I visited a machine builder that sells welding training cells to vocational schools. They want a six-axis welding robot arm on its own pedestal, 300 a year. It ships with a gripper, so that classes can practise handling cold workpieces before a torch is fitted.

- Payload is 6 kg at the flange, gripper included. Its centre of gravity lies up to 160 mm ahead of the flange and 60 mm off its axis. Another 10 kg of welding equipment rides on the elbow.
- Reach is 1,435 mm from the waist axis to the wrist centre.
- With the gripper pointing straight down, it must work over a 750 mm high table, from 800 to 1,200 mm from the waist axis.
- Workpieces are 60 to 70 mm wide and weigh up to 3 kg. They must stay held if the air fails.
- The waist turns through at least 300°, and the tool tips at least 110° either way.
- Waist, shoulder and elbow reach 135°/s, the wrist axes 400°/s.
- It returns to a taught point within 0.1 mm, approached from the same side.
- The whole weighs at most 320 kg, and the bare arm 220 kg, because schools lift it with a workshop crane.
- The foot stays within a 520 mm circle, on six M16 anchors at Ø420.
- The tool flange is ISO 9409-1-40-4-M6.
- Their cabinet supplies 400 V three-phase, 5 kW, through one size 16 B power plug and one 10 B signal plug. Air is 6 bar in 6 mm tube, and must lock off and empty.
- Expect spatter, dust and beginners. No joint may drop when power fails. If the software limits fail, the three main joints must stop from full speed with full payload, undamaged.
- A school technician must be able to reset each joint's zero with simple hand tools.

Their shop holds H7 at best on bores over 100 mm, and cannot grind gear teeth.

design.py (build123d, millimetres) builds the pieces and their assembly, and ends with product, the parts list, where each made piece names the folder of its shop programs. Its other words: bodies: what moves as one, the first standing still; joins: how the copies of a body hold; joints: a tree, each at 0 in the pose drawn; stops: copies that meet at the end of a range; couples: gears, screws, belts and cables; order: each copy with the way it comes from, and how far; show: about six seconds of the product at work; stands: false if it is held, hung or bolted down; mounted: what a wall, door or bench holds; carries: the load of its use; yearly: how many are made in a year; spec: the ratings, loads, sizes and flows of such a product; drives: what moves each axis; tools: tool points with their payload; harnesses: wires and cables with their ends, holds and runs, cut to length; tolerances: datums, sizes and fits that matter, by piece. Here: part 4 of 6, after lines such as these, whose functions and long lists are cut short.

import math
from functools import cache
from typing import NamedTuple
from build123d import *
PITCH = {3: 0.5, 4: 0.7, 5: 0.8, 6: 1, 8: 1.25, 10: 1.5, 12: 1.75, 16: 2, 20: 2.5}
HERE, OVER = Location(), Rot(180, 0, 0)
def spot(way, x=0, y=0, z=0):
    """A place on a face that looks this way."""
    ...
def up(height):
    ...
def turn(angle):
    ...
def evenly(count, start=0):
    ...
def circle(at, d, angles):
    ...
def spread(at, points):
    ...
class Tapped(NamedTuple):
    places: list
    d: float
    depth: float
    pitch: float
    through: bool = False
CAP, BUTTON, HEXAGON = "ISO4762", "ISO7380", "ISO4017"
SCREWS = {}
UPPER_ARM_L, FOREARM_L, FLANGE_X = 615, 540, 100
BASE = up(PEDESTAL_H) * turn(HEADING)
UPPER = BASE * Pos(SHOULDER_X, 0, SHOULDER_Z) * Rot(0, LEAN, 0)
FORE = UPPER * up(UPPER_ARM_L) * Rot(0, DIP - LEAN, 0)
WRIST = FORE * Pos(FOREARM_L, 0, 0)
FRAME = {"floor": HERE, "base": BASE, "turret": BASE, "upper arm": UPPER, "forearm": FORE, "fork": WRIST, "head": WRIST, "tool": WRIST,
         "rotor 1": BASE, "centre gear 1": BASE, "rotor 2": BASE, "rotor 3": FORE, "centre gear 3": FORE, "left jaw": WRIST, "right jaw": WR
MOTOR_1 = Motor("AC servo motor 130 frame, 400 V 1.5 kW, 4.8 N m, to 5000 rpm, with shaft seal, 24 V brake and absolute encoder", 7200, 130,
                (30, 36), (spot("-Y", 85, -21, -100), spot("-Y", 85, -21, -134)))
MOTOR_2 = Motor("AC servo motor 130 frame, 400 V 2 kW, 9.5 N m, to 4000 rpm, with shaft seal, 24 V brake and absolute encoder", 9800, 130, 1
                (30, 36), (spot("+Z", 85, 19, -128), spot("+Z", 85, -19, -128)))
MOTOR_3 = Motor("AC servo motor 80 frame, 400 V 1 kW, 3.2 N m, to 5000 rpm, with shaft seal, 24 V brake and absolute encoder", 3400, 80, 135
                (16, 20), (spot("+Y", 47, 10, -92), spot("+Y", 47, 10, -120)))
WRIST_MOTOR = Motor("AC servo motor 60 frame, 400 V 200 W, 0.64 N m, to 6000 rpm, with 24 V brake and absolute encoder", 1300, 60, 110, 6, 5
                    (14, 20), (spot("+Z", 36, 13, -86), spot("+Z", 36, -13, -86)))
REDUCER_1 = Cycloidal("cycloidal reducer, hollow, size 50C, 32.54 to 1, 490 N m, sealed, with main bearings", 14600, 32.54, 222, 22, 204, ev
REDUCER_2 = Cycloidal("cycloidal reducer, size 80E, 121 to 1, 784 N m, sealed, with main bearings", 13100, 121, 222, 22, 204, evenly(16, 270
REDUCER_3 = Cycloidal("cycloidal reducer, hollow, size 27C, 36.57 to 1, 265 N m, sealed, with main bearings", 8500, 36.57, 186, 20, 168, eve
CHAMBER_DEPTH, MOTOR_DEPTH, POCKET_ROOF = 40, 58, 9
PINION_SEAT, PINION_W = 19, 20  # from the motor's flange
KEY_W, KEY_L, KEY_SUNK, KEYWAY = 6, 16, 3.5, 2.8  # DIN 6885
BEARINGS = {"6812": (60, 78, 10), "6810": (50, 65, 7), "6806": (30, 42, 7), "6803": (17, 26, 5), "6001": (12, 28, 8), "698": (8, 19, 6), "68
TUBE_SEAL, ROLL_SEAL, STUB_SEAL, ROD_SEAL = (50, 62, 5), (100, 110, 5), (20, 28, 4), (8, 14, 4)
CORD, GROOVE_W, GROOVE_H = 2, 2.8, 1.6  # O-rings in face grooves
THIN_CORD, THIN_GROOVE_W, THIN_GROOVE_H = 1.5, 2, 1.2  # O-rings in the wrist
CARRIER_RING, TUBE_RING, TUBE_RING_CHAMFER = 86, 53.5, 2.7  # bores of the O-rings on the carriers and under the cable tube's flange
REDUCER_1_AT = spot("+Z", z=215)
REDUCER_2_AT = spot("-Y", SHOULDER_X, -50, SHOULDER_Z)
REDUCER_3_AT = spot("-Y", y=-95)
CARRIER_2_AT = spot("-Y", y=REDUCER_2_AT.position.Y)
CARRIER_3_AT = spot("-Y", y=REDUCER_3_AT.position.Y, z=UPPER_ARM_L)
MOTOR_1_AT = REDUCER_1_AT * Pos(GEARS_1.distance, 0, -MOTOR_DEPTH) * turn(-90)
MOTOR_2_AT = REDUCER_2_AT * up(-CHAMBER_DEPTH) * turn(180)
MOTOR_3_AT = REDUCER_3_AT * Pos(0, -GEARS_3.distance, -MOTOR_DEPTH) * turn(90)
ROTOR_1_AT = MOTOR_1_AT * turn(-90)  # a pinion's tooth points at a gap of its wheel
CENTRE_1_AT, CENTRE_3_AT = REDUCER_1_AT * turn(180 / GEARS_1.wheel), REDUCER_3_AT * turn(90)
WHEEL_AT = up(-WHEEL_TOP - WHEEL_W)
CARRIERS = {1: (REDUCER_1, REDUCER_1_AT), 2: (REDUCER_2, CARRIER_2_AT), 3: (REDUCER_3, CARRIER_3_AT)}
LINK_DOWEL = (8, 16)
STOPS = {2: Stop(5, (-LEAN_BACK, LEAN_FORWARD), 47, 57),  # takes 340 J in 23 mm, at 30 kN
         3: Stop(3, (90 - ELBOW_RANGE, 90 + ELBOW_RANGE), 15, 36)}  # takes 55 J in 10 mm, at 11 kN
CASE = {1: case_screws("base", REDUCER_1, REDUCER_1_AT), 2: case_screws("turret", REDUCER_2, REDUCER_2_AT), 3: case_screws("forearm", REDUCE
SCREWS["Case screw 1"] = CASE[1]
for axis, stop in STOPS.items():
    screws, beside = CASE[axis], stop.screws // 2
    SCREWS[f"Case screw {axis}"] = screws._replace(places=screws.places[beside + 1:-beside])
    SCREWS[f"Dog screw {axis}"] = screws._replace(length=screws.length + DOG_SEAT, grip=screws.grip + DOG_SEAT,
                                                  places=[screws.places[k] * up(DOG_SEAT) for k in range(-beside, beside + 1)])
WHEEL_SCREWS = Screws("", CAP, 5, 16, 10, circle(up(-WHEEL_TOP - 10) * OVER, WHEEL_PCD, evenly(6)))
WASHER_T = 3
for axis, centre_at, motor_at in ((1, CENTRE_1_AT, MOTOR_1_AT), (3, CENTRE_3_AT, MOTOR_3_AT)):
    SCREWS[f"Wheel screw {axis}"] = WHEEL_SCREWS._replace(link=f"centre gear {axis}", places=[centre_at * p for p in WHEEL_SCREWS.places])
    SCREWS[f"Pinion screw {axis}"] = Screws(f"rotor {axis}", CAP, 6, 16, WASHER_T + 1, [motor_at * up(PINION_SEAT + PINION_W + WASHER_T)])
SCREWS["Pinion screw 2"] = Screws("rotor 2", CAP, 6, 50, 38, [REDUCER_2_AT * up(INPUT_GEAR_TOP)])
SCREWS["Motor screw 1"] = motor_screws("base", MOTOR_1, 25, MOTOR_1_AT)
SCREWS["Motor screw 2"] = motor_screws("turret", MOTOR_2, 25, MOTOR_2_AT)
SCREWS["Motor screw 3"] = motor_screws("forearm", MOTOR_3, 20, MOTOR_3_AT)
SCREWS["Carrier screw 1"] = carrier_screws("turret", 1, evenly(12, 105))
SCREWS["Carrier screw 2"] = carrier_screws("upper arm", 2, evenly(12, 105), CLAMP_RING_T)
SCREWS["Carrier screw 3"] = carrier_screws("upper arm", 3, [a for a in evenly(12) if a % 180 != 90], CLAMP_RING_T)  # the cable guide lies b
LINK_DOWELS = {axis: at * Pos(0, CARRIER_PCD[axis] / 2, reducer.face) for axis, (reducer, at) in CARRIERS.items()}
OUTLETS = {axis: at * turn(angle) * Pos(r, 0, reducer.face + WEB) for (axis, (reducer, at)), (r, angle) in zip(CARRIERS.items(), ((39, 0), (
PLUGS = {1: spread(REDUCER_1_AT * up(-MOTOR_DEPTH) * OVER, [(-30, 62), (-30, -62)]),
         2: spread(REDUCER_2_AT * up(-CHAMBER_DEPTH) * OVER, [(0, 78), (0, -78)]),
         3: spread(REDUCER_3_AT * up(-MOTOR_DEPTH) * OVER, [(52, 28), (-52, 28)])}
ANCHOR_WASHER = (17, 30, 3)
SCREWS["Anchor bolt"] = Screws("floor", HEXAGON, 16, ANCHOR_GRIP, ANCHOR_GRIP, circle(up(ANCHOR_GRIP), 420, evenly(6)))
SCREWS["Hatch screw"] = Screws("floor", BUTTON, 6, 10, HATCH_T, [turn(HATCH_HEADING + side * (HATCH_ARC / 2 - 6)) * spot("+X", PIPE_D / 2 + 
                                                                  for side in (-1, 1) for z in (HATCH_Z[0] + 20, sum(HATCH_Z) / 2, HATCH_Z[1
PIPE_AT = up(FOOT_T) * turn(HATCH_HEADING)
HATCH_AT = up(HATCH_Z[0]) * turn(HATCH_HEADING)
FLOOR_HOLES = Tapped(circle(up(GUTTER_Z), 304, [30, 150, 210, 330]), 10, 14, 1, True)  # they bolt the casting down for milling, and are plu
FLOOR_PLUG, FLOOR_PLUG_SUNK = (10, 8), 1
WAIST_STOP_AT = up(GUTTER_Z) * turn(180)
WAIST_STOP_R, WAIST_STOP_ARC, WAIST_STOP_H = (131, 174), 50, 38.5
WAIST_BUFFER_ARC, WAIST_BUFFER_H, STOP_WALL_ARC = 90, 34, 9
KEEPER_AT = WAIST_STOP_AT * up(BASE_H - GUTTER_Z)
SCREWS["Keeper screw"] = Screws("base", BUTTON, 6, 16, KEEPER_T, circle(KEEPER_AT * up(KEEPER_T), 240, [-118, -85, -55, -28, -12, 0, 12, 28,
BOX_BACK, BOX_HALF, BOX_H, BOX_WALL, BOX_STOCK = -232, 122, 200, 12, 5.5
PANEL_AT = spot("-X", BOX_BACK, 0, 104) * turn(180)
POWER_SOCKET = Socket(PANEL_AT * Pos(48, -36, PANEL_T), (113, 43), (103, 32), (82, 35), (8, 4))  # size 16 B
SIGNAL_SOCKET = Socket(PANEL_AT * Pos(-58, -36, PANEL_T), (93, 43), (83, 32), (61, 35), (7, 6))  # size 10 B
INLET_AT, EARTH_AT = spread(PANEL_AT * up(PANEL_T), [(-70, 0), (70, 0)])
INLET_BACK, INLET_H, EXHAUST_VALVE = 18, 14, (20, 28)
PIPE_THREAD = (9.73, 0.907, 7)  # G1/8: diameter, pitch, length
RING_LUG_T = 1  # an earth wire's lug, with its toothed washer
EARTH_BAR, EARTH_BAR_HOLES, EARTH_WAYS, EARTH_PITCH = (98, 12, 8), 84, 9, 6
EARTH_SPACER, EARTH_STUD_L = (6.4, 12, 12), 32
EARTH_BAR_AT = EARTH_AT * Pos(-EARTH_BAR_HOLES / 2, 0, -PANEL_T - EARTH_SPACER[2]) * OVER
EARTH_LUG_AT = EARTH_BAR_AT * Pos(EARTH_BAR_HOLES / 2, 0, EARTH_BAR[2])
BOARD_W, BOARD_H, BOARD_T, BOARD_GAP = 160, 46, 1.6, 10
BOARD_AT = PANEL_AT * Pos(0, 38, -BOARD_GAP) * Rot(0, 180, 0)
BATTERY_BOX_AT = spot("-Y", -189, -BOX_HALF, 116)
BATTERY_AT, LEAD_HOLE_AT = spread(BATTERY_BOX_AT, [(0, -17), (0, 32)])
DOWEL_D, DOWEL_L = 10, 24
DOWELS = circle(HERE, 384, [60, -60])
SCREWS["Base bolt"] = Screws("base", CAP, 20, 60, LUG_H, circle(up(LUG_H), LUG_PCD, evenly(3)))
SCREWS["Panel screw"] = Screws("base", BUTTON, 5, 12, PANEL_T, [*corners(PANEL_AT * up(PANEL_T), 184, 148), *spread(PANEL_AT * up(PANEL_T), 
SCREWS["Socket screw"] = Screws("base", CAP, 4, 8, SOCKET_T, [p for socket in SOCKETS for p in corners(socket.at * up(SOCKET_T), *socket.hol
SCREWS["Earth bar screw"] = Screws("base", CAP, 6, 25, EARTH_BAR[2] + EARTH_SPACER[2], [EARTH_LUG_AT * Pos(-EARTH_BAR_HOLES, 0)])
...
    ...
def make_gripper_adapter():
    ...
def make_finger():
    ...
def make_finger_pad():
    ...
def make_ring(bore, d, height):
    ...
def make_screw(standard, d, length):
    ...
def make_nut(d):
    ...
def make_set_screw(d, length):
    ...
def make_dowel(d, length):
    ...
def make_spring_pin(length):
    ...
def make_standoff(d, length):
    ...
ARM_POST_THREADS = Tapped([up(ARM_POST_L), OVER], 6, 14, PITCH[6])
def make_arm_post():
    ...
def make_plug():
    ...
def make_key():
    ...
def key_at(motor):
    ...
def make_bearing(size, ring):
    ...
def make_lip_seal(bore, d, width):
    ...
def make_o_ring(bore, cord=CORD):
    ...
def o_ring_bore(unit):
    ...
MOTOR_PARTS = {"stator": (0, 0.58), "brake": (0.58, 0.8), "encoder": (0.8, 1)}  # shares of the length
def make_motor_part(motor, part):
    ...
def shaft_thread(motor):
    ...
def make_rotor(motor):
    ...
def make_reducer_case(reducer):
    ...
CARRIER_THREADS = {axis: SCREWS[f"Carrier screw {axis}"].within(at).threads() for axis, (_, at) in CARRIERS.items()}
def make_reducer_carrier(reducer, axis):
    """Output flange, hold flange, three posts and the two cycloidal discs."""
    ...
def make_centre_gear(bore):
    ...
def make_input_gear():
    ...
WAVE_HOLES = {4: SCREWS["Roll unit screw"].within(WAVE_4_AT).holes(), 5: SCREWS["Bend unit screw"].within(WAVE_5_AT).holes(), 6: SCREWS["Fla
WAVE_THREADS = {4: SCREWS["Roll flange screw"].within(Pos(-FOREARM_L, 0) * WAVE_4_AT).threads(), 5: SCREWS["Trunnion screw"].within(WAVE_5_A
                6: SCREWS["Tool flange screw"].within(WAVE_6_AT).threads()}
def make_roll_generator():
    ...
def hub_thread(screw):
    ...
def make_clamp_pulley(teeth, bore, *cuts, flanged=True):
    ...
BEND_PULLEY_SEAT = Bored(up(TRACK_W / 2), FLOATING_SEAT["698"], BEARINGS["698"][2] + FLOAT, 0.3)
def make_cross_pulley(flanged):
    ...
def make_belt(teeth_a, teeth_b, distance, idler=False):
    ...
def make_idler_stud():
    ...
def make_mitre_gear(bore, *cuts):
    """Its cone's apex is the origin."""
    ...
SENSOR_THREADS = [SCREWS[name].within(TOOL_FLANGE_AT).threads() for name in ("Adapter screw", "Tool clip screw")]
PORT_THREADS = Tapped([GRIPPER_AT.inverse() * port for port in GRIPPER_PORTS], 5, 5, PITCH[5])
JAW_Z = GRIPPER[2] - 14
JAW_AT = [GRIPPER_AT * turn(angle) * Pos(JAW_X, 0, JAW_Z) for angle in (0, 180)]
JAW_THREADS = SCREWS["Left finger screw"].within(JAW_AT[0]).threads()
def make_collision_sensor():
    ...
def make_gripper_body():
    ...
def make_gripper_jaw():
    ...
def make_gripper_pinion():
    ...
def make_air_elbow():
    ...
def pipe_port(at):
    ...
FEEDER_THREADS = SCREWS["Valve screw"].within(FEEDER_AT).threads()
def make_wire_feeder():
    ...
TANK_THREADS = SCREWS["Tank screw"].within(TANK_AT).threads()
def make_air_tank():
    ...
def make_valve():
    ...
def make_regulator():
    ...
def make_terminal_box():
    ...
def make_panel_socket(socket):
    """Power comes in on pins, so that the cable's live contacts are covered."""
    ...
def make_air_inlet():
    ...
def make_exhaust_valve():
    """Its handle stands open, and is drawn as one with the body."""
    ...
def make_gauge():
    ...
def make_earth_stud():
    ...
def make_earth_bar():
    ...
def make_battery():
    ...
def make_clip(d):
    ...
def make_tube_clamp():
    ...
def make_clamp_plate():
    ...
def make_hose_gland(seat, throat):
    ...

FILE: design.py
def make_elbow_hose():
    """It leaves the elbow along its axis, and so swings with the forearm; the wires twist inside. It is taken as stiff."""
    start, finish = ((at * up(8.2)).position for at in (up(-UPPER_ARM_L) * SWIVEL_AT, GLAND_AT["forearm"]))
    bow, cuff = start.Y - GLAND_L + 8 - HOSE_BEND, finish.Y - GLAND_L - JACKET_END
    with BuildPart() as hose:
        with BuildLine() as path:
            FilletPolyline((0, start.Y), (0, bow), (finish.X, bow), (finish.X, finish.Y), radius=HOSE_BEND)
        with BuildLine() as jacket:
            FilletPolyline((HOSE_BEND + 2, bow), (finish.X, bow), (finish.X, cuff), radius=HOSE_BEND)
        with Locations(spot("+X", HOSE_BEND + JACKET_END, bow), spot("+Y", finish.X, cuff - JACKET_END)):
            Cylinder(STRAP[0] / 2, STRAP[1])
        for line, d, mode in ((jacket, JACKET_D, Mode.ADD), (path, HOSE_D, Mode.ADD), (path, HOSE_BORE, Mode.SUBTRACT)):
            with BuildSketch(Plane(line.wire() @ 0, x_dir=(0, 0, 1), z_dir=line.wire() % 0)):
                Circle(d / 2)
            sweep(path=line.wire(), mode=mode)
    return hose.part


def make_edge_trim():
    width, length = ARM_WINDOW
    with BuildPart() as trim:
        for grow, z, height in ((8, 0, 2), (0, -BEAM_WALL, BEAM_WALL), (2.4, -BEAM_WALL - 2, 2)):
            with BuildSketch(Plane.XY.offset(z)):
                SlotOverall(length + grow, width + grow, rotation=90)
                SlotOverall(length - 4, width - 4, rotation=90, mode=Mode.SUBTRACT)
            extrude(amount=height)
    return trim.part


def make_lead_sleeve():
    return turned([(13, -BOX_WALL - 3), (17, -BOX_WALL - 3), (20, -BOX_WALL - 1), (20, -BOX_WALL), (18, -BOX_WALL), (18, 0), (24, 0), (24, 2, 1), (13, 2)])


def make_grommet():
    hole, t = GROMMET_HOLE, ELBOW_COVER_T
    return turned([(16, -3), (hole - 1, -3), (hole + 2.4, -1), (hole + 2.4, 0), (hole, 0), (hole, t), (hole + 6, t), (hole + 6, t + 2, 1), (16, t + 2)])


# ---------------------------------------------------------------- places of the parts that repeat

MAIN_MOTORS = {1: (MOTOR_1, BASE * MOTOR_1_AT), 2: (MOTOR_2, BASE * MOTOR_2_AT), 3: (MOTOR_3, FORE * MOTOR_3_AT)}
ROTORS = {1: BASE * ROTOR_1_AT, 2: BASE * MOTOR_2_AT, 3: FORE * MOTOR_3_AT}
REDUCERS = {1: (REDUCER_1, BASE * REDUCER_1_AT), 2: (REDUCER_2, BASE * REDUCER_2_AT), 3: (REDUCER_3, FORE * REDUCER_3_AT)}
DOGS = {axis: REDUCERS[axis][1] * turn(REDUCERS[axis][0].angles[0]) * up(REDUCERS[axis][0].flange) for axis in STOPS}
BUFFERS = {axis: [UPPER * at for at in buffer_places(axis)] for axis in STOPS}
WAIST_BUFFERS = [BASE * WAIST_STOP_AT * turn(side * (WAIST_STOP_ARC + WAIST_BUFFER_ARC) / 2) for side in (1, -1)]
LINKS = {axis: FRAME[SCREWS[f"Carrier screw {axis}"].link] for axis in CARRIERS}
GREASE_PLUGS = [*(FRAME[CASE[axis].link] * at for axis in PLUGS for at in PLUGS[axis]), *(LINKS[axis] * at for axis, at in OUTLETS.items()),
                *(WRIST * at for places in WRIST_PLUGS.values() for at in places)]
WRIST_MOTORS = [FORE * at for at in WRIST_MOTOR_AT.values()]
CROSS_SHAFTS = [WRIST * at * HALF_TOOTH for at in CROSS_AT.values()]
MOTOR_PULLEYS = [at * up(BRACKET_GAP + BRACKET_T) for at in WRIST_MOTORS]
SHAFT_PULLEYS = {axis: FORE * BELT_WALL * up(STAGES[axis][2]) * lie for axis, lie in ((4, turn(ROLL_PULLEY_TURN)), (5, HERE), (6, OVER))}
CROSS_PULLEYS = [at * up(SLEEVE_END + CROSS_LEVEL) for at in (*CROSS_SHAFTS, WRIST * spot("+Y"))]
MOTOR_BELTS = {axis: FORE * BELT_WALL * turn(heading) * up(level) for axis, (heading, _, level) in STAGES.items()}
IDLERS = [WRIST * at * IDLER_THREAD.places[0] for at in IDLER_ARM_AT]
MITRES = [*CROSS_SHAFTS, WRIST * spot("+X", APEX[6]), WRIST * spot("+X")]
TUBE_MITRE = WRIST * spot("-X", APEX[5])
HUB_SCREWS = [*(at * hub_screw(bore).places[0] for at, bore in zip([*MOTOR_PULLEYS, *SHAFT_PULLEYS.values()], [WRIST_MOTOR.shaft] * 3 + [ROLL_JOURNAL, BEND_JOURNAL, ROD_D])),
              FORE * WAVE_4_AT * hub_screw(ROLL_JOURNAL, COUPLING_Z).places[0]]
MITRE_PINS, PULLEY_PINS = [at * spot("+X", z=MITRE_PIN) for at in MITRES], [at * spot("+X", z=PULLEY_PIN) for at in CROSS_PULLEYS]
STUB_PINS = [FORE * SHAFT_6_AT * at * up(-FLANGE_TUBE[1] / 2) for at in SHAFT_PINS["flange shaft"].places]
BEARING_AT = {
    "6812": [REDUCERS[axis][1] * up(-CHAMBER_DEPTH) * OVER for axis in (1, 3)],
    "6806": [FORE * BELT_WALL * OVER],
    "6803": [FORE * SHAFT_4_AT],
    "6001": [TUBE_MITRE * up(MITRE_BACK)],
    "688": [FORE * BEND_STUB_AT * up(BEND_STUB_IN)],
    "MR128": [MITRES[3] * up(MITRE_BACK)],
    "698": [*(at * end for at in CROSS_SHAFTS for end in (up(MITRE_BACK), up(SLEEVE_END) * OVER)), FORE * SHAFT_6_AT * OVER],
    "6810": [WRIST * COVER_AT[1] * OVER]}
ROD_SEALS = [*(at * up(SLEEVE_SEAL_Z + ROD_SEAL[2]) * OVER for at in CROSS_SHAFTS), FORE * BEND_STUB_AT * up(STUB_SEAL_END - ROD_SEAL[2])]  # their lips look at the gears
SLEEVE_RINGS = [at * up(RING_Z[name]) for at, name in zip([*CROSS_SHAFTS, WRIST * WAVE_6_AT], ("sleeve", "sleeve", "trunnion", "reducer"))]
HOSE_CLIPS = [BASE * CLIP_SEAT["turret"] * up(CLIP_T) * OVER, UPPER * CLIP_SEAT["shoulder"]]
CABLE_CLIPS = [BASE * CLIP_SEAT[seat] for seat in ("base", "trough")]
ARM_CLIPS = [UPPER * CLIP_SEAT["beam"], FORE * CLIP_SEAT["forearm"]]
GLANDS = [FRAME[link] * at for link, at in GLAND_AT.items()]


def placed(piece, places):
    return [at * piece for at in places]


def fitted(name):
    screws = SCREWS[name]
    return placed(make_screw(screws.standard, screws.d, screws.length), [FRAME[screws.link] * at for at in screws.places])


if __name__ == "__main__":
    assembly = Compound(children=[
        HERE * make_pedestal_foot(),  # Pedestal foot-1
        PIPE_AT * make_pedestal_pipe(),  # Pedestal pipe-1
        BASE * make_pedestal_head(),  # Pedestal head-1
        HATCH_AT * make_pedestal_cover(),  # Pedestal cover-1
        *placed(make_ring(*ANCHOR_WASHER), ANCHOR_HOLES.places),  # Anchor washer
        BASE * make_base(),  # Base-1
        *placed(make_dowel(DOWEL_D, DOWEL_L), [BASE * at * up(-DOWEL_L / 2) for at in DOWELS]),  # Base dowel
        *placed(make_set_screw(*FLOOR_PLUG), [BASE * at * up(-FLOOR_PLUG_SUNK) for at in FLOOR_HOLES.places]),  # Floor plug
        BASE * PANEL_AT * make_connector_plate(),  # Connector plate-1
        BASE * POWER_SOCKET.at * make_panel_socket(POWER_SOCKET),  # Power inlet-1
        BASE * SIGNAL_SOCKET.at * make_panel_socket(SIGNAL_SOCKET),  # Panel socket-1
        BASE * INLET_AT * make_air_inlet(),  # Air inlet-1
        BASE * INLET_AT * up(INLET_H) * make_exhaust_valve(),  # Exhaust valve-1
        BASE * EARTH_AT * make_earth_stud(),  # Earth stud-1
        *placed(make_ring(*EARTH_SPACER), circle(BASE * EARTH_BAR_AT * OVER, EARTH_BAR_HOLES, evenly(2))),  # Earth spacer
        BASE * EARTH_BAR_AT * make_earth_bar(),  # Earth bar-1
        BASE * EARTH_LUG_AT * up(RING_LUG_T) * make_nut(6),  # Earth nut-1
        BASE * LEAD_HOLE_AT * make_lead_sleeve(),  # Lead sleeve-1
        *placed(make_standoff(3, BOARD_GAP), [BASE * at for at in BOARD_POSTS]),  # Board standoff
        BASE * BOARD_AT * make_junction_board(),  # Junction board-1
        BASE * BATTERY_AT * make_battery(),  # Battery-1
        BASE * BATTERY_BOX_AT * make_battery_box(),  # Battery box-1
        BASE * BASE_POST_AT * make_standoff(6, BASE_POST_L),  # Cable post-1
        BASE * make_turret(),  # Turret-1
        BASE * LID_AT * make_turret_cover(),  # Turret cover-1
        BASE * LID_AT * up(-(GASKET_T + GASKET_SET) / 2) * make_turret_gasket(),  # Turret gasket-1
        BASE * up(DECK_Z) * make_cable_tube(),  # Cable tube-1
        BASE * BASE_CUTS["seal seat"].at * up(-TUBE_SEAL[2]) * make_lip_seal(*TUBE_SEAL),  # Tube seal-1
        UPPER * make_upper_arm(),  # Upper arm-1
        UPPER * spot("-Y", 0, BEAM_FACE, ARM_WINDOWS[0]) * make_edge_trim(),  # Edge trim-1
        UPPER * HUB_AT[2] * up(-ARM_FACE) * make_shoulder_cap(),  # Shoulder cap-1
        UPPER * HUB_AT[3] * up(-ARM_FACE) * make_elbow_cap(),  # Elbow cap-1
        FORE * make_elbow_housing(),  # Elbow housing-1
        FORE * ELBOW_COVER_AT * make_elbow_cover(),  # Elbow cover-1
        FORE * GROMMET_AT * make_grommet(),  # Grommet-1
        FORE * make_forearm(),  # Forearm-1
        BASE * MOTOR_1_AT * make_motor_part(MOTOR_1, "stator"),  # Motor 1 stator-1
        BASE * MOTOR_1_AT * make_motor_part(MOTOR_1, "brake"),  # Motor 1 brake-1
        BASE * MOTOR_1_AT * make_motor_part(MOTOR_1, "encoder"),  # Motor 1 encoder-1
        ROTORS[1] * make_rotor(MOTOR_1),  # Motor 1 rotor-1
        BASE * MOTOR_1_AT * up(-GROOVE_H / 2) * make_o_ring(o_ring_bore(MOTOR_1)),  # Motor 1 seal-1
        BASE * REDUCER_1_AT * make_reducer_case(REDUCER_1),  # Reducer 1 case-1
        BASE * REDUCER_1_AT * make_reducer_carrier(REDUCER_1, 1),  # Reducer 1 carrier-1
        BASE * CENTRE_1_AT * make_centre_gear(TUBE_SEAL[0] + 2),  # Reducer 1 input-1
        BASE * REDUCER_1_AT * up(GROOVE_H / 2) * make_o_ring(o_ring_bore(REDUCER_1)),  # Reducer 1 seal-1
        BASE * MOTOR_2_AT * make_motor_part(MOTOR_2, "stator"),  # Motor 2 stator-1
        BASE * MOTOR_2_AT * make_motor_part(MOTOR_2, "brake"),  # Motor 2 brake-1
        BASE * MOTOR_2_AT * make_motor_part(MOTOR_2, "encoder"),  # Motor 2 encoder-1
        ROTORS[2] * make_rotor(MOTOR_2),  # Motor 2 rotor-1
        BASE * MOTOR_2_AT * up(-GROOVE_H / 2) * make_o_ring(o_ring_bore(MOTOR_2)),  # Motor 2 seal-1
        BASE * REDUCER_2_AT * make_reducer_case(REDUCER_2),  # Reducer 2 case-1
        UPPER * CARRIER_2_AT * make_reducer_carrier(REDUCER_2, 2),  # Reducer 2 carrier-1
        BASE * REDUCER_2_AT * turn(180) * make_input_gear(),  # Reducer 2 input-1
        BASE * REDUCER_2_AT * up(GROOVE_H / 2) * make_o_ring(o_ring_bore(REDUCER_2)),  # Reducer 2 seal-1
        FORE * MOTOR_3_AT * make_motor_part(MOTOR_3, "stator"),  # Motor 3 stator-1
        FORE * MOTOR_3_AT * make_motor_part(MOTOR_3, "brake"),  # Motor 3 brake-1
        FORE * MOTOR_3_AT * make_motor_part(MOTOR_3, "encoder"),  # Motor 3 encoder-1
        ROTORS[3] * make_rotor(MOTOR_3),  # Motor 3 rotor-1
        FORE * MOTOR_3_AT * up(-GROOVE_H / 2) * make_o_ring(o_ring_bore(MOTOR_3)),  # Motor 3 seal-1
        FORE * REDUCER_3_AT * make_reducer_case(REDUCER_3),  # Reducer 3 case-1
        UPPER * CARRIER_3_AT * make_reducer_carrier(REDUCER_3, 3),  # Reducer 3 carrier-1
        FORE * CENTRE_3_AT * make_centre_gear(44),  # Reducer 3 input-1
        FORE * REDUCER_3_AT * up(GROOVE_H / 2) * make_o_ring(o_ring_bore(REDUCER_3)),  # Reducer 3 seal-1
        BASE * CENTRE_1_AT * WHEEL_AT * make_waist_wheel(),  # Waist wheel-1
        FORE * CENTRE_3_AT * WHEEL_AT * make_elbow_wheel(),  # Elbow wheel-1
        ROTORS[1] * up(PINION_SEAT) * make_waist_pinion(),  # Waist pinion-1
        ROTORS[3] * up(PINION_SEAT) * make_elbow_pinion(),  # Elbow pinion-1
        *placed(make_key(), [ROTORS[axis] * key_at(motor) for axis, (motor, _) in MAIN_MOTORS.items()]),  # Key
        *placed(make_ring(6.4, 28, WASHER_T), [ROTORS[axis] * up(PINION_SEAT + PINION_W) for axis in (1, 3)]),  # End washer
        *placed(make_o_ring(CARRIER_RING), [at * up(reducer.face - GROOVE_H / 2) for reducer, at in REDUCERS.values()]),  # Carrier seal
        BASE * up(DECK_Z - GROOVE_H / 2) * make_o_ring(TUBE_RING),  # Tube ring-1
        BASE * WAIST_STOP_AT * make_waist_stop(),  # Waist stop-1
        *placed(make_waist_buffer(), WAIST_BUFFERS),  # Waist buffer
        BASE * KEEPER_AT * make_stop_keeper(),  # Stop keeper-1
        DOGS[2] * make_shoulder_dog(),  # Shoulder dog-1
        DOGS[3] * make_elbow_dog(),  # Elbow dog-1
        *placed(make_shoulder_buffer(), BUFFERS[2]),  # Shoulder buffer
        *placed(make_elbow_buffer(), BUFFERS[3]),  # Elbow buffer
        UPPER * UPPER_ARM_CUTS["screw seat 2"].at * make_shoulder_clamp_ring(),  # Shoulder clamp ring-1
        UPPER * UPPER_ARM_CUTS["screw seat 3"].at * make_elbow_clamp_ring(),  # Elbow clamp ring-1
        *placed(make_dowel(*LINK_DOWEL), [LINKS[axis] * at * up(-LINK_DOWEL[1] / 2) for axis, at in LINK_DOWELS.items()]),  # Link dowel
        FORE * FOREARM_DOWEL_AT * up(-SMALL_DOWEL[1] / 2) * make_dowel(*SMALL_DOWEL),  # Forearm dowel-1
        *placed(make_plug(), GREASE_PLUGS),  # Grease plug
        FORE * CARRIER_AT * make_motor_carrier(),  # Motor carrier-1
        FORE * CARRIER_AT * up(-CARRIER_HUB) * OVER * make_shaft_guard(),  # Shaft guard-1
        FORE * HOOD_AT * make_motor_hood(),  # Motor hood-1

        *placed(make_ring(*SPACER, BRACKET_GAP + STAGES[4][2]), [FORE * at for at in SPACERS[4]]),  # Motor 4 spacer
        *placed(make_ring(*SPACER, BRACKET_GAP + STAGES[5][2]), [FORE * at for at in SPACERS[5]]),  # Motor 5 spacer
        *placed(make_ring(*SPACER, BRACKET_GAP + STAGES[6][2]), [FORE * at for at in SPACERS[6]]),  # Motor 6 spacer
        *placed(make_motor_bracket(), [FORE * stage_at(axis) * up(BRACKET_GAP) for axis in STAGES]),  # Motor bracket
        *placed(make_ring(*BRACKET_WASHER), [FORE * at for axis in STAGES for at in ears(stage_at(axis) * up(BRACKET_GAP + BRACKET_T))]),  # Bracket washer
        *placed(make_motor_part(WRIST_MOTOR, "stator"), WRIST_MOTORS),  # Wrist motor stator
        *placed(make_motor_part(WRIST_MOTOR, "brake"), WRIST_MOTORS),  # Wrist motor brake
        *placed(make_motor_part(WRIST_MOTOR, "encoder"), WRIST_MOTORS),  # Wrist motor encoder
        *placed(make_rotor(WRIST_MOTOR), WRIST_MOTORS),  # Wrist motor rotor
        *placed(make_clamp_pulley(MOTOR_TEETH, WRIST_MOTOR.shaft, flanged=False), MOTOR_PULLEYS),  # Motor pulley
        SHAFT_PULLEYS[4] * make_clamp_pulley(ROLL_TEETH, ROLL_JOURNAL),  # Roll pulley-1
        SHAFT_PULLEYS[5] * make_clamp_pulley(SHAFT_TEETH, BEND_JOURNAL, BEND_PULLEY_SEAT),  # Bend pulley-1
        SHAFT_PULLEYS[6] * make_clamp_pulley(SHAFT_TEETH, ROD_D),  # Flange pulley-1
        *placed(make_screw(CAP, 3, 10), HUB_SCREWS),  # Hub screw
        *placed(make_cross_pulley(flanged=True), CROSS_PULLEYS[:2]),  # Cross pulley
        *placed(make_cross_pulley(flanged=False), CROSS_PULLEYS[2:]),  # Plain pulley
        *placed(make_spring_pin(PIN_HUB[0]), PULLEY_PINS),  # Pulley pin
        MOTOR_BELTS[4] * make_belt(ROLL_TEETH, MOTOR_TEETH, STAGES[4][1]),  # Roll belt-1
        *placed(make_belt(SHAFT_TEETH, MOTOR_TEETH, STAGES[5][1]), [MOTOR_BELTS[5], MOTOR_BELTS[6]]),  # Motor belt
        WRIST * CROSS_AT[5] * up(SLEEVE_END + CROSS_LEVEL) * make_belt(CROSS_TEETH, CROSS_TEETH, -APEX[5], idler=True),  # Left belt-1
        WRIST * CROSS_AT[6] * up(SLEEVE_END + CROSS_LEVEL) * make_belt(CROSS_TEETH, CROSS_TEETH, -APEX[6], idler=True),  # Right belt-1
        *placed(make_idler_arm(), [WRIST * at for at in IDLER_ARM_AT]),  # Idler arm
        *placed(make_idler_stud(), IDLERS),  # Idler stud
        *placed(make_ring(4.06, IDLER_D, IDLER_W), [at * up(IDLER_Z) for at in IDLERS]),  # Idler roller
        FORE * SHAFT_4_AT * make_roll_shaft(),  # Roll shaft-1
        FORE * SHAFT_5_AT * make_bend_shaft(),  # Bend shaft-1
        FORE * JOURNAL_AT * make_bend_journal(),  # Bend journal-1
        FORE * BEND_STUB_AT * make_bend_stub(),  # Bend stub-1
        FORE * SHAFT_6_AT * make_flange_shaft(),  # Flange shaft-1
        FORE * PULLEY_STUB_AT * make_pulley_stub(),  # Pulley stub-1
        FORE * GEAR_STUB_AT * make_gear_stub(),  # Gear stub-1
        *placed(make_spring_pin(FLANGE_TUBE[1]), STUB_PINS),  # Stub pin
        *placed(make_cross_shaft(), CROSS_SHAFTS),  # Cross shaft
        *placed(make_mitre_gear(ROD_D, pin_holes(MITRE_HUB, MITRE_PIN)), MITRES),  # Mitre gear
        TUBE_MITRE * make_mitre_gear(GEAR_SEAT_D - SHRINK),  # Hollow mitre gear-1
        *placed(make_spring_pin(PIN_HUB[0]), MITRE_PINS),  # Gear pin
        *placed(make_set_screw(5, 8), [WRIST * at * up(8) for at in SLEEVE_SCREWS]),  # Sleeve set screw
        FORE * WAVE_4_AT * turned(WAVE_4, WAVE_HOLES[4]),  # Reducer 4 case-1
        FORE * WAVE_4_AT * turned(WAVE_4_OUTPUT, WAVE_THREADS[4]),  # Reducer 4 flexspline-1
        FORE * WAVE_4_AT * make_roll_generator(),  # Reducer 4 wave generator-1
        WRIST * WAVE_5_AT * turned(WAVE_5, WAVE_HOLES[5]),  # Reducer 5 case-1
        WRIST * WAVE_5_AT * turned(WAVE_5_OUTPUT, WAVE_THREADS[5]),  # Reducer 5 flexspline-1
        WRIST * WAVE_5_AT * turned(WAVE_5_INPUT, pin_holes(ROD_D, -CROSS_LEVEL - PULLEY_PIN)),  # Reducer 5 wave generator-1
        WRIST * WAVE_6_AT * ringed(WAVE_6, RING_Z["reducer"], WAVE_HOLES[6]),  # Reducer 6 case-1
        WRIST * WAVE_6_AT * turned(WAVE_6_OUTPUT, WAVE_THREADS[6]),  # Reducer 6 flexspline-1
        WRIST * WAVE_6_AT * turned(WAVE_6_INPUT, pin_holes(ROD_D, MITRE_PIN - HEAD_NOSE)),  # Reducer 6 wave generator-1
        WRIST * ROLL_FLANGE_AT * make_roll_flange(),  # Roll flange-1
        FORE * CONE_AT * up(NOSE_X - 1) * OVER * make_lip_seal(*ROLL_SEAL),  # Roll seal-1
        WRIST * ROLL_FLANGE_AT * up(1) * make_lip_seal(*STUB_SEAL),  # Stub seal-1
        *placed(make_lip_seal(*ROD_SEAL), ROD_SEALS),  # Shaft seal
        *placed(make_o_ring(SLEEVE_RING, THIN_CORD), SLEEVE_RINGS),  # Sleeve seal
        WRIST * FORK_BACK * up(-THIN_GROOVE_H / 2) * make_o_ring(FORK_RING, THIN_CORD),  # Fork seal-1
        WRIST * SHIM_AT * make_ring(*SHIM),  # Bearing shim-1
        WRIST * make_wrist_fork(),  # Wrist fork-1
        WRIST * make_wrist_head(),  # Wrist head-1
        *placed(make_bearing_sleeve(), [WRIST * CROSS_AT[5], WRIST * CROSS_AT[6]]),  # Bearing sleeve
        WRIST * CROSS_AT[7] * make_trunnion(),  # Trunnion-1
        *placed(make_wrist_cover(), [WRIST * at for at in COVER_AT]),  # Wrist cover
        WRIST * TOOL_FLANGE_AT * make_tool_flange(),  # Tool flange-1
        *placed(make_bearing("6812", "inner"), BEARING_AT["6812"]),  # Bearing 6812 inner
        *placed(make_bearing("6812", "outer"), BEARING_AT["6812"]),  # Bearing 6812 outer
        *placed(make_bearing("6810", "inner"), BEARING_AT["6810"]),  # Bearing 6810 inner
        *placed(make_bearing("6810", "outer"), BEARING_AT["6810"]),  # Bearing 6810 outer
        *placed(make_bearing("6806", "inner"), BEARING_AT["6806"]),  # Bearing 6806 inner
        *placed(make_bearing("6806", "outer"), BEARING_AT["6806"]),  # Bearing 6806 outer
        *placed(make_bearing("6001", "inner"), BEARING_AT["6001"]),  # Bearing 6001 inner
        *placed(make_bearing("6001", "outer"), BEARING_AT["6001"]),  # Bearing 6001 outer
        *placed(make_bearing("6803", "inner"), BEARING_AT["6803"]),  # Bearing 6803 inner
        *placed(make_bearing("6803", "outer"), BEARING_AT["6803"]),  # Bearing 6803 outer
        *placed(make_bearing("698", "inner"), BEARING_AT["698"]),  # Bearing 698 inner
        *placed(make_bearing("698", "outer"), BEARING_AT["698"]),  # Bearing 698 outer
        *placed(make_bearing("688", "inner"), BEARING_AT["688"]),  # Bearing 688 inner
        *placed(make_bearing("688", "outer"), BEARING_AT["688"]),  # Bearing 688 outer
        *placed(make_bearing("MR128", "inner"), BEARING_AT["MR128"]),  # Bearing MR128 inner
        *placed(make_bearing("MR128", "outer"), BEARING_AT["MR128"]),  # Bearing MR128 outer
        WRIST * TOOL_DOWEL[0] * up(-7) * make_dowel(*SMALL_DOWEL),  # Tool dowel-1
        WRIST * TOOL_FLANGE_AT * make_collision_sensor(),  # Collision guard-1
        WRIST * ADAPTER_AT * make_gripper_adapter(),  # Gripper adapter-1
        WRIST * GRIPPER_AT * make_gripper_body(),  # Gripper body-1
        *placed(make_gripper_jaw(), [WRIST * at for at in JAW_AT]),  # Gripper jaw
        WRIST * GRIPPER_AT * up(JAW_Z) * make_gripper_pinion(),  # Gripper pinion-1
        *placed(make_finger(), [WRIST * at for at in FINGER_AT]),  # Finger
        *placed(make_finger_pad(), [WRIST * at for at in PAD_AT]),  # Finger pad
        *placed(make_air_elbow(), [WRIST * at for at in GRIPPER_PORTS]),  # Air elbow
        FORE * SHELF_AT * make_equipment_shelf(),  # Equipment shelf-1
        FORE * FEEDER_AT * make_wire_feeder(),  # Wire feeder-1
        FORE * TANK_AT * make_air_tank(),  # Air tank-1
        FORE * VALVE_AT * make_valve(),  # Valve-1
        FORE * REGULATOR_AT * make_regulator(),  # Regulator-1
        FORE * REGULATOR_AT * GAUGE_PORT * make_gauge(),  # Gauge-1
        FORE * TERMINALS_AT * make_terminal_box(),  # Terminal box-1
        FORE * HANGER_AT * make_standoff(6, HANGER_L),  # Hanger-1
        *placed(make_tube_clamp(), [FORE * at for at in CLAMP_AT]),  # Tube clamp
        *placed(make_clamp_plate(), [FORE * at * up(CLAMP[2]) for at in CLAMP_AT]),  # Clamp plate
        *placed(make_clip(HOSE_D), HOSE_CLIPS),  # Hose clip
        *placed(make_clip(BUNDLE_D), CABLE_CLIPS),  # Cable clip
        *placed(make_clip(ARM_BUNDLE_D), ARM_CLIPS),  # Arm clip
        UPPER * ARM_POST_AT * make_arm_post(),  # Arm post-1
        WRIST * CLIP_SEAT["tool"] * make_clip(TUBES_D),  # Tube clip-1
        *placed(make_hose_gland(HOSE_D - 0.06, ARM_BUNDLE_D + 2), GLANDS),  # Hose gland
        UPPER * SWIVEL_AT * make_hose_gland(HOSE_D + 0.4, HOSE_BORE + 1),  # Swivel gland-1
        FORE * make_elbow_hose(),  # Elbow hose-1
        UPPER * GUIDE_AT * make_cable_guide(),  # Cable guide-1
        UPPER * SWIVEL_AT * up(-BUSH_L) * make_guide_bush(),  # Guide bush-1
        *placed(make_nut(4), [UPPER * at * OVER for at in SCREWS["Guide screw"].threads().places]),  # Guide nut
        *fitted("Case screw 1"),  # Case screw 1
        *fitted("Case screw 2"),  # Case screw 2
        *fitted("Dog screw 2"),  # Dog screw 2
        *fitted("Case screw 3"),  # Case screw 3
        *fitted("Dog screw 3"),  # Dog screw 3
        *fitted("Wheel screw 1"),  # Wheel screw 1
        *fitted("Pinion screw 1"),  # Pinion screw 1
        *fitted("Wheel screw 3"),  # Wheel screw 3
        *fitted("Pinion screw 3"),  # Pinion screw 3
        *fitted("Pinion screw 2"),  # Pinion screw 2
        *fitted("Motor screw 1"),  # Motor screw 1
        *fitted("Motor screw 2"),  # Motor screw 2
        *fitted("Motor screw 3"),  # Motor screw 3
        *fitted("Carrier screw 1"),  # Carrier screw 1
        *fitted("Carrier screw 2"),  # Carrier screw 2
        *fitted("Carrier screw 3"),  # Carrier screw 3
        *fitted("Anchor bolt"),  # Anchor bolt
        *fitted("Hatch screw"),  # Hatch screw
        *fitted("Base bolt"),  # Base bolt
        *fitted("Keeper screw"),  # Keeper screw
        *fitted("Panel screw"),  # Panel screw
        *fitted("Socket screw"),  # Socket screw
        *fitted("Board screw"),  # Board screw
        *fitted("Battery box screw"),  # Battery box screw
        *fitted("Battery screw"),  # Battery screw
        *fitted("Lid screw"),  # Lid screw
        *fitted("Cable tube screw"),  # Cable tube screw
        *fitted("Earth screw"),  # Earth screw
        *fitted("Earth bar screw"),  # Earth bar screw
        *fitted("Turret earth screw"),  # Turret earth screw
        *fitted("Elbow earth screw"),  # Elbow earth screw
        *fitted("Cap screw 2"),  # Cap screw 2
        *fitted("Cap screw 3"),  # Cap screw 3
        *fitted("Elbow cover screw"),  # Elbow cover screw
        *fitted("Forearm screw"),  # Forearm screw
        *fitted("Motor carrier screw"),  # Motor carrier screw
        *fitted("Hood screw"),  # Hood screw
        *fitted("Wrist motor screw"),  # Wrist motor screw
        *fitted("Bracket screw 4"),  # Bracket screw 4
        *fitted("Bracket screw 5"),  # Bracket screw 5
        *fitted("Bracket screw 6"),  # Bracket screw 6
        *fitted("Idler screw"),  # Idler screw
        *fitted("Roll unit screw"),  # Roll unit screw
        *fitted("Roll flange screw"),  # Roll flange screw
        *fitted("Fork screw"),  # Fork screw
        *fitted("Bend unit screw"),  # Bend unit screw
        *fitted("Trunnion screw"),  # Trunnion screw
        *fitted("Flange unit screw"),  # Flange unit screw
        *fitted("Tool flange screw"),  # Tool flange screw
        *fitted("Wrist cover screw"),  # Wrist cover screw
        *fitted("Sensor screw"),  # Sensor screw
        *fitted("Adapter screw"),  # Adapter screw
        *fitted("Gripper screw"),  # Gripper screw
        *fitted("Left finger screw"),  # Left finger screw
        *fitted("Right finger screw"),  # Right finger screw
        *fitted("Shelf screw"),  # Shelf screw
        *fitted("Feeder screw"),  # Feeder screw
        *fitted("Tank screw"),  # Tank screw
        *fitted("Valve screw"),  # Valve screw
        *fitted("Regulator screw"),  # Regulator screw
        *fitted("Terminal screw"),  # Terminal screw
        *fitted("Guide screw"),  # Guide screw
        *fitted("Arm post screw"),  # Arm post screw
        *fitted("Base clip screw"),  # Base clip screw
        *fitted("Turret clip screw"),  # Turret clip screw
        *fitted("Arm clip screw"),  # Arm clip screw
        *fitted("Beam clip screw"),  # Beam clip screw
        *fitted("Elbow clip screw"),  # Elbow clip screw
        *fitted("Tool clip screw"),  # Tool clip screw
        *fitted("Clamp screw"),  # Clamp screw
    ])


# ---------------------------------------------------------------- list of pieces

RED, BLACK = "#d0142c paint", "#202226 paint"


def point(at):
    return [round(v, 3) for v in at.position]


def way(at):
    return [round(v, 7) for v in at.z_axis.direction]


def via(frame, *points):
    return [point(at) for at in spread(frame, points)]


def each(name, count=None):
    return [f"{name}-{k + 1}" for k in range(count or len(SCREWS[name].places))]


def made(name, material, finish):
    return {name: {"folder": name.lower().replace(" ", "_"), "material": material, "finish": finish}}


def bought(name, material, finish, grams, *tapped, male=None, **more):
    threads = [{"male": False, "d": t.d, "pitch": t.pitch, "from": point(at), "to": point(at * up(-t.depth))} for t in tapped for at in t.places]
    if male:
        threads.append({"male": True, "d": male[0], "pitch": male[1], "from": [0, 0, 0], "to": [0, 0, -male[2]]})
    return {"bought": name, "material": material, "finish": finish, "grams": round(grams, 1), **({"threads": threads} if threads else {}), **more}


def motor_pieces(title, motor):
    shares = {"stator": 0.56, "brake": 0.17, "encoder": 0.07}
    end = [] if motor == WRIST_MOTOR else [shaft_thread(motor)]
    return {**{f"{title} {part}": bought(motor.name, "steel", BLACK, share * motor.grams) for part, share in shares.items()},
            f"{title} rotor": bought(motor.name, "steel", "bright steel", 0.2 * motor.grams, *end)}


def main_drive_pieces(axis):
    motor, reducer, input_share = MAIN_MOTORS[axis][0], REDUCERS[axis][0], 0.024 if axis == 2 else 0.07
    return {**motor_pieces(f"Motor {axis}", motor),
            f"Reducer {axis} case": bought(reducer.name, "bearing steel", "grey steel", (0.42 - input_share) * reducer.grams),
            f"Reducer {axis} carrier": bought(reducer.name, "bearing steel", "bright steel", 0.58 * reducer.grams, CARRIER_THREADS[axis]),
            f"Reducer {axis} input": bought(reducer.name, "bearing steel", "bright steel", input_share * reducer.grams, *[WHEEL_SCREWS.threads(through=7)] * (axis != 2)),
            f"Motor {axis} seal": {"bought": f"ORING {o_ring_bore(motor)}x{CORD}"},
            f"Reducer {axis} seal": {"bought": f"ORING {o_ring_bore(reducer)}x{CORD}"}}


def wave_pieces(axis, name, grams):
    return {f"Reducer {axis} case": bought(name, "alloy steel", "grey steel", 0.6 * grams),
            f"Reducer {axis} flexspline": bought(name, "alloy steel", "bright steel", 0.25 * grams, WAVE_THREADS[axis]),
            f"Reducer {axis} wave generator": bought(name, "alloy steel", "bright steel", 0.15 * grams, *[hub_thread(hub_screw(ROLL_JOURNAL, COUPLING_Z))] * (axis == 4))}


def bearing_pieces(size):
    bore, d, width = BEARINGS[size]
    own = bought(f"ball bearing {size}, {bore} x {d} x {width}, sealed", "bearing steel", "ground steel", 0.0022 * (d * d - bore * bore) * width)
    return {f"Bearing {size} {ring}": own if size in ("6812", "6810", "6806", "MR128") else {"bought": f"BEARING {size}"} for ring in ("inner", "outer")}


def standoff_piece(d, length):
    return bought(f"male-female hexagon standoff M{d} x {length}", "steel", "zinc steel", 0.018 * d * d * length, Tapped([up(length)], d, 2 * d, PITCH[d]), male=(d, PITCH[d], STANDOFF_STUD[d]))


def pulley_piece(teeth, bore, kind, material="aluminium"):
    grams = (0.015 if material == "aluminium" else 0.045) * teeth ** 2
    return bought(f"timing pulley 3GT, {teeth} teeth, {kind}, clamp hub, bore {bore}", material, material, grams, hub_thread(hub_screw(bore)))


def belt_piece(length):
    return bought(f"timing belt 3GT, {BELT_W} wide, endless, {length} long", "rubber", "black rubber", 0.015 * length, flexible=True)


WAVE_RATIO = {4: 50, 5: 80, 6: 50}
IDLER_NAME = f"idler roller {IDLER_D} x {IDLER_W} on ball bearings, with M4 stud"
GRIPPER_NAME = "pneumatic parallel gripper, jaws linked by rack and pinion, 12 mm a jaw, double-acting cylinder, 600 N at 6 bar, closing spring of 300 N in a rear housing"
PIECES = {
    **made("Pedestal foot", "mild steel S235", BLACK), **made("Pedestal pipe", "mild steel S235", BLACK),
    **made("Pedestal head", "mild steel S235", BLACK), **made("Pedestal cover", "mild steel S235", BLACK),
    **made("Base", "ductile iron", RED), **made("Connector plate", "mild steel S235", BLACK),
    **made("Junction board", "FR4", "green plastic"), **made("Battery box", "ABS V0", "black plastic"),
    **made("Turret", "ductile iron", RED), **made("Turret cover", "aluminium A356", RED),
    **made("Turret gasket", "rubber NBR", "black rubber"), **made("Cable tube", "steel C45", "bright steel"),
    **made("Waist wheel", "case-hardening steel 16MnCr5", "grey steel"), **made("Waist pinion", "case-hardening steel 16MnCr5", "grey steel"),
    **made("Elbow wheel", "case-hardening steel 16MnCr5", "grey steel"), **made("Elbow pinion", "case-hardening steel 16MnCr5", "grey steel"),
    **made("Waist stop", "steel C45", "bright steel"), **made("Upper arm", "aluminium A356", RED),
    **made("Shoulder dog", "alloy steel 42CrMo4", "bright steel"), **made("Elbow dog", "alloy steel 42CrMo4", "bright steel"),
    **made("Shoulder buffer", "TPU", "#c8a030 plastic"), **made("Elbow buffer", "TPU", "#c8a030 plastic"),  # 60 Shore D
    **made("Waist buffer", "TPU", "#c8a030 plastic"),
    **made("Shoulder clamp ring", "alloy steel 42CrMo4", "bright steel"), **made("Elbow clamp ring", "alloy steel 42CrMo4", "bright steel"),
    **made("Stop keeper", "structural steel S355", "zinc steel"),
    **made("Bend stub", "alloy steel 42CrMo4", "bright steel"), **made("Bend journal", "structural steel S355", "bright steel"),
    **made("Pulley stub", "hardened shaft steel", "bright steel"), **made("Gear stub", "hardened shaft steel", "bright steel"),
    **made("Shoulder cap", "steel DC01", BLACK), **made("Elbow cap", "steel DC01", RED),
    **made("Elbow housing", "aluminium A356", RED), **made("Elbow cover", "aluminium 5052-H32", RED),
    **made("Forearm", "aluminium A356", RED), **made("Equipment shelf", "aluminium 6061-T6", BLACK),
    **made("Motor carrier", "aluminium 6061-T6", "aluminium"), **made("Motor hood", "aluminium 1050-H14", BLACK),
    **made("Motor bracket", "aluminium 6061-T6", "aluminium"), **made("Roll shaft", "structural steel S355", "bright steel"),
    **made("Bend shaft", "structural steel S355", "bright steel"), **made("Flange shaft", "structural steel S355", "bright steel"),

    **made("Cross shaft", "hardened shaft steel", "bright steel"), **made("Roll flange", "alloy steel 42CrMo4", "bright steel"),
    **made("Wrist fork", "aluminium A356", "aluminium"), **made("Wrist head", "aluminium 6061-T6", "aluminium"),
    **made("Bearing sleeve", "steel C45", "bright steel"), **made("Trunnion", "alloy steel 42CrMo4", "bright steel"),
    **made("Wrist cover", "aluminium A356", "aluminium"), **made("Tool flange", "alloy steel 42CrMo4", "bright steel"),
    **made("Gripper adapter", "aluminium 6061-T6", "aluminium"), **made("Finger", "aluminium 6061-T6", "aluminium"),
    **made("Finger pad", "rubber NBR", "black rubber"), **made("Shaft guard", "aluminium 6063-T6", "aluminium"),
    **made("Cable guide", "PA12", "black plastic"), **made("Guide bush", "aluminium 6061-T6", "aluminium"),
    **made("Idler arm", "mild steel S235", "zinc steel"),
    **main_drive_pieces(1), **main_drive_pieces(2), **main_drive_pieces(3), **motor_pieces("Wrist motor", WRIST_MOTOR),
    **wave_pieces(4, f"strain wave reducer, hollow unit 20 with clamp coupling, {WAVE_RATIO[4]} to 1, 25 N m, crossed roller output", 1400),
    **wave_pieces(5, f"strain wave reducer, unit 17 with input shaft, {WAVE_RATIO[5]} to 1, 22 N m, crossed roller output", 680),
    **wave_pieces(6, f"strain wave reducer, flat unit 17 with sealed input shaft, {WAVE_RATIO[6]} to 1, 11 N m, crossed roller output", 520),
    **{name: piece for size in BEARINGS for name, piece in bearing_pieces(size).items()},
    **{name: {"bought": f"{s.standard} M{s.d}x{s.length}"} for name, s in SCREWS.items()},
    "Anchor bolt": bought("floor anchor M16 with hexagon head", "steel", "zinc steel", 110),
    "Anchor washer": {"bought": "ISO7089 M16"}, "Base dowel": {"bought": f"ISO2338 {DOWEL_D}x{DOWEL_L}"}, "Tool dowel": {"bought": "ISO2338 6x12"},
    "Forearm dowel": {"bought": "ISO2338 6x12"}, "Link dowel": {"bought": "ISO2338 8x16"},
    "Bracket washer": {"bought": "ISO7089 M5"}, "Hub screw": {"bought": f"{CAP} M3x10"}, "Sleeve set screw": {"bought": "ISO4026 M5x8"},
    **{name: bought(f"slotted spring pin ISO 8752 {PIN_D} x {length}, heavy duty", "spring steel", "blackened steel", 0.024 * length)
       for name, length in (("Pulley pin", PIN_HUB[0]), ("Gear pin", PIN_HUB[0]), ("Stub pin", FLANGE_TUBE[1]))},
    "Key": bought(f"parallel key DIN 6885 A {KEY_W} x {KEY_W} x {KEY_L}", "steel", "bright steel", 4),
    "End washer": bought("shaft end washer 6.4 x 28 x 3", "steel", "blackened steel", 14),
    "Grease plug": bought("screw plug DIN 908 M10 x 1 with bonded seal", "steel", "zinc steel", 7, male=(10, 1, 8)),
    "Floor plug": bought("headless screw plug DIN 906 M10 x 1", "steel", "zinc steel", 4, male=(10, 1, 8)),
    "Carrier seal": {"bought": f"ORING {CARRIER_RING}x{CORD}"}, "Tube ring": {"bought": f"ORING {TUBE_RING}x{CORD}"},
    "Tube seal": bought("rotary shaft seal 50 x 62 x 5, FKM", "rubber", "black rubber", 12),
    "Roll seal": bought("rotary shaft seal 100 x 110 x 5, FKM", "rubber", "black rubber", 20),
    "Stub seal": bought("rotary shaft seal 20 x 28 x 4, FKM", "rubber", "black rubber", 3),
    "Shaft seal": bought("rotary shaft seal 8 x 14 x 4, FKM", "rubber", "black rubber", 1),
    "Sleeve seal": {"bought": f"ORING {SLEEVE_RING}x{THIN_CORD}"}, "Fork seal": {"bought": f"ORING {FORK_RING}x{THIN_CORD}"},
    "Bearing shim": bought("shim ring DIN 988 20 x 28 x 0.5", "steel", "bright steel", 1.2),
    "Board standoff": standoff_piece(3, BOARD_GAP), "Cable post": standoff_piece(6, BASE_POST_L), "Hanger": standoff_piece(6, HANGER_L),
    "Arm post": bought(f"female-female hexagon standoff M6 x {ARM_POST_L}", "steel", "zinc steel", 25, ARM_POST_THREADS),
    **{f"Motor {axis} spacer": bought(f"aluminium spacer 5.3 x 20 x {BRACKET_GAP + level}", "aluminium", "aluminium", 0.8 * (BRACKET_GAP + level))
       for axis, (_, _, level) in STAGES.items()},
    "Motor pulley": pulley_piece(MOTOR_TEETH, WRIST_MOTOR.shaft, "without flanges"), "Roll pulley": pulley_piece(ROLL_TEETH, ROLL_JOURNAL, "flanged"),
    "Bend pulley": pulley_piece(SHAFT_TEETH, BEND_JOURNAL, "flanged, counterbored 19 H7", "steel"), "Flange pulley": pulley_piece(SHAFT_TEETH, ROD_D, "flanged"),
    **{name: bought(f"timing pulley 3GT, {CROSS_TEETH} teeth, {kind}, pin hub, bore {ROD_D}", "aluminium", "aluminium", 8)
       for name, kind in (("Cross pulley", "flanged"), ("Plain pulley", "without flanges"))},
    "Roll belt": belt_piece(231), "Motor belt": belt_piece(201), "Left belt": belt_piece(213), "Right belt": belt_piece(204),
    "Idler stud": bought(IDLER_NAME, "steel", "bright steel", 3, male=(4, PITCH[4], IDLER_ARM_T - 0.2)), "Idler roller": bought(IDLER_NAME, "bearing steel", "ground steel", 3),
    "Mitre gear": bought("mitre gear, module 1, 24 teeth, hardened and lapped, pin hub, bore 8", "hardened steel", "grey steel", 25),
    "Hollow mitre gear": bought("mitre gear, module 1, 24 teeth, hardened and lapped, bore 12 P7", "hardened steel", "grey steel", 20),
    "Collision guard": bought("spring-loaded collision sensor for ISO 9409-1-40-4-M6, normally closed switch, M8 socket", "aluminium", BLACK, 480, *SENSOR_THREADS),
    "Gripper body": bought(GRIPPER_NAME, "aluminium", "#55565c paint", 870, PORT_THREADS),
    "Gripper jaw": bought(GRIPPER_NAME, "hardened steel", "blackened steel", 100, JAW_THREADS),
    "Gripper pinion": bought(GRIPPER_NAME, "hardened steel", "blackened steel", 6),
    "Air elbow": bought("push-in elbow M5 for 6 mm tube", "acetal", "#3c96dc plastic", 8, male=(5, PITCH[5], 4)),
    "Wire feeder": bought("four-roll wire feeder, 42 V 100 W", "steel", BLACK, 4200, FEEDER_THREADS),
    "Air tank": bought("air reservoir 1 l, 16 bar, with push-in fittings", "aluminium", "#f2eee2 paint", 700, TANK_THREADS),
    "Valve": bought("solenoid valve 5/2, bistable, two coils of 24 V 2 W, with push-in fittings", "aluminium", "#efe6cf plastic", 220),
    "Regulator": bought("relieving pressure regulator 0.5 to 8 bar, with reverse flow, gauge port and push-in fittings", "aluminium", "#2878c8 plastic", 160, pipe_port(GAUGE_PORT)),
    "Gauge": bought("pressure gauge 27 mm, 0 to 10 bar, back entry G1/8", "brass", "nickel", 22, male=PIPE_THREAD),
    "Exhaust valve": bought("lockable 3/2 shut-off and exhaust valve G1/8, with silencer and push-in fitting", "brass", "nickel", 95, male=PIPE_THREAD),
    "Terminal box": bought("passive distributor, M17 in, one M12 and two M8 out, 60 V 4 A", "PA6", "#9cc8a0 plastic", 90),
    "Power inlet": bought("heavy-duty bulkhead housing with lever, size 16 B, 32 crimp pins and leading earth, 500 V 16 A", "aluminium", "grey paint", 250),
    "Panel socket": bought("heavy-duty bulkhead housing with lever, size 10 B, 42 crimp sockets, 250 V 10 A", "aluminium", "grey paint", 190),
    "Earth bar": bought(f"earth bar 12 x 8, {EARTH_WAYS} screw terminals to 6 mm2", "brass", "brass", 70),
    "Air inlet": bought("bulkhead fitting M14 x 1, G1/8 to push-in for 6 mm tube", "brass", "nickel", 30, pipe_port(up(INLET_H)), male=(14, 1, 8)),
    "Earth stud": bought("earth stud M6 with collar and outer nut", "brass", "brass", 15, male=(6, 1, EARTH_STUD_L)),
    "Earth spacer": bought("brass spacer 6.4 x 12 x 12", "brass", "brass", 8),
    "Earth nut": {"bought": "ISO4032 M6"}, "Guide nut": {"bought": "ISO4032 M4"},
    "Battery": bought("encoder battery pack, lithium thionyl chloride 3.6 V 5 Ah, fused, with JST PH socket", "PA6", "#e0d8c0 plastic", 50),
    "Hose clip": bought(f"P-clip {HOSE_D} mm, rubber-lined steel, M6", "steel", "blackened steel", 40),
    "Cable clip": bought(f"P-clip {BUNDLE_D} mm, rubber-lined steel, M6", "steel", "zinc steel", 22),
    "Arm clip": bought(f"P-clip {ARM_BUNDLE_D} mm, rubber-lined steel, M6", "steel", "zinc steel", 18),
    "Tube clamp": bought(f"two-part tube clamp {TUBES_D} mm", "PP", "black plastic", 45),
    "Clamp plate": bought("cover plate for a tube clamp", "steel", "zinc steel", 18),
    "Edge trim": bought("rubber edge trim ring for a 9 mm wall", "rubber", "black rubber", 10),
    "Lead sleeve": bought("push-in rubber cable sleeve 13 x 18", "rubber", "black rubber", 2),
    "Grommet": bought("rubber grommet 16 x 22", "rubber", "black rubber", 2),
    "Hose gland": bought("push-in conduit gland M36 x 1.5 with strain relief", "PA6", "black plastic", 32, male=GLAND_THREAD),
    "Swivel gland": bought("swivelling conduit gland M36 x 1.5", "PA6", "black plastic", 35, male=GLAND_THREAD),
    "Elbow hose": bought(f"smooth-bore polyamide conduit {HOSE_D} mm in a strapped woven jacket", "PA6", "black rubber", 130),
    "Tube clip": bought(f"P-clip {TUBES_D} mm, rubber-lined steel, M6", "steel", "blackened steel", 14),
}

# ---------------------------------------------------------------- what moves as one


def motor_case(title, copy=1):
    return [f"{title} {part}-{copy}" for part in MOTOR_PARTS]


def joint_side(axis):
    """What a main joint has on the link that carries its motor."""
    return [*motor_case(f"Motor {axis}"), f"Motor {axis} seal-1", f"Reducer {axis} case-1", f"Reducer {axis} seal-1",
            f"Grease plug-{2 * axis - 1}", f"Grease plug-{2 * axis}"]


def carrier_side(axis):
    """What it has on the other link."""
    return [f"Reducer {axis} carrier-1", f"Carrier seal-{axis}", f"Link dowel-{axis}", f"Grease plug-{6 + axis}"]


WRIST_PULLEYS = [*each("Cross pulley", 2), *each("Plain pulley", 2)]


def cross_shaft(k):
    return [f"Cross shaft-{k}", f"Mitre gear-{k}", f"Gear pin-{k}", WRIST_PULLEYS[k - 1], f"Pulley pin-{k}", f"Bearing 698 inner-{2 * k - 1}", f"Bearing 698 inner-{2 * k}"]


BODIES = {
    "base": ["Pedestal foot-1", "Base-1", *joint_side(1)],
    "turret": ["Turret-1", "Turret cover-1", "Turret gasket-1", "Cable tube-1", *carrier_side(1), *joint_side(2), "Shoulder dog-1", "Hose gland-1", "Hose clip-1", "Cable clip-2",
               "Tube ring-1"],
    "upper arm": ["Upper arm-1", "Shoulder cap-1", "Elbow cap-1", *carrier_side(2), *carrier_side(3), "Shoulder clamp ring-1", "Elbow clamp ring-1",
                  *each("Shoulder buffer", 2), *each("Elbow buffer", 2), "Hose clip-2", "Cable guide-1", "Guide bush-1", *each("Guide nut", 4), "Swivel gland-1", "Edge trim-1",
                  "Arm post-1", "Arm clip-1"],
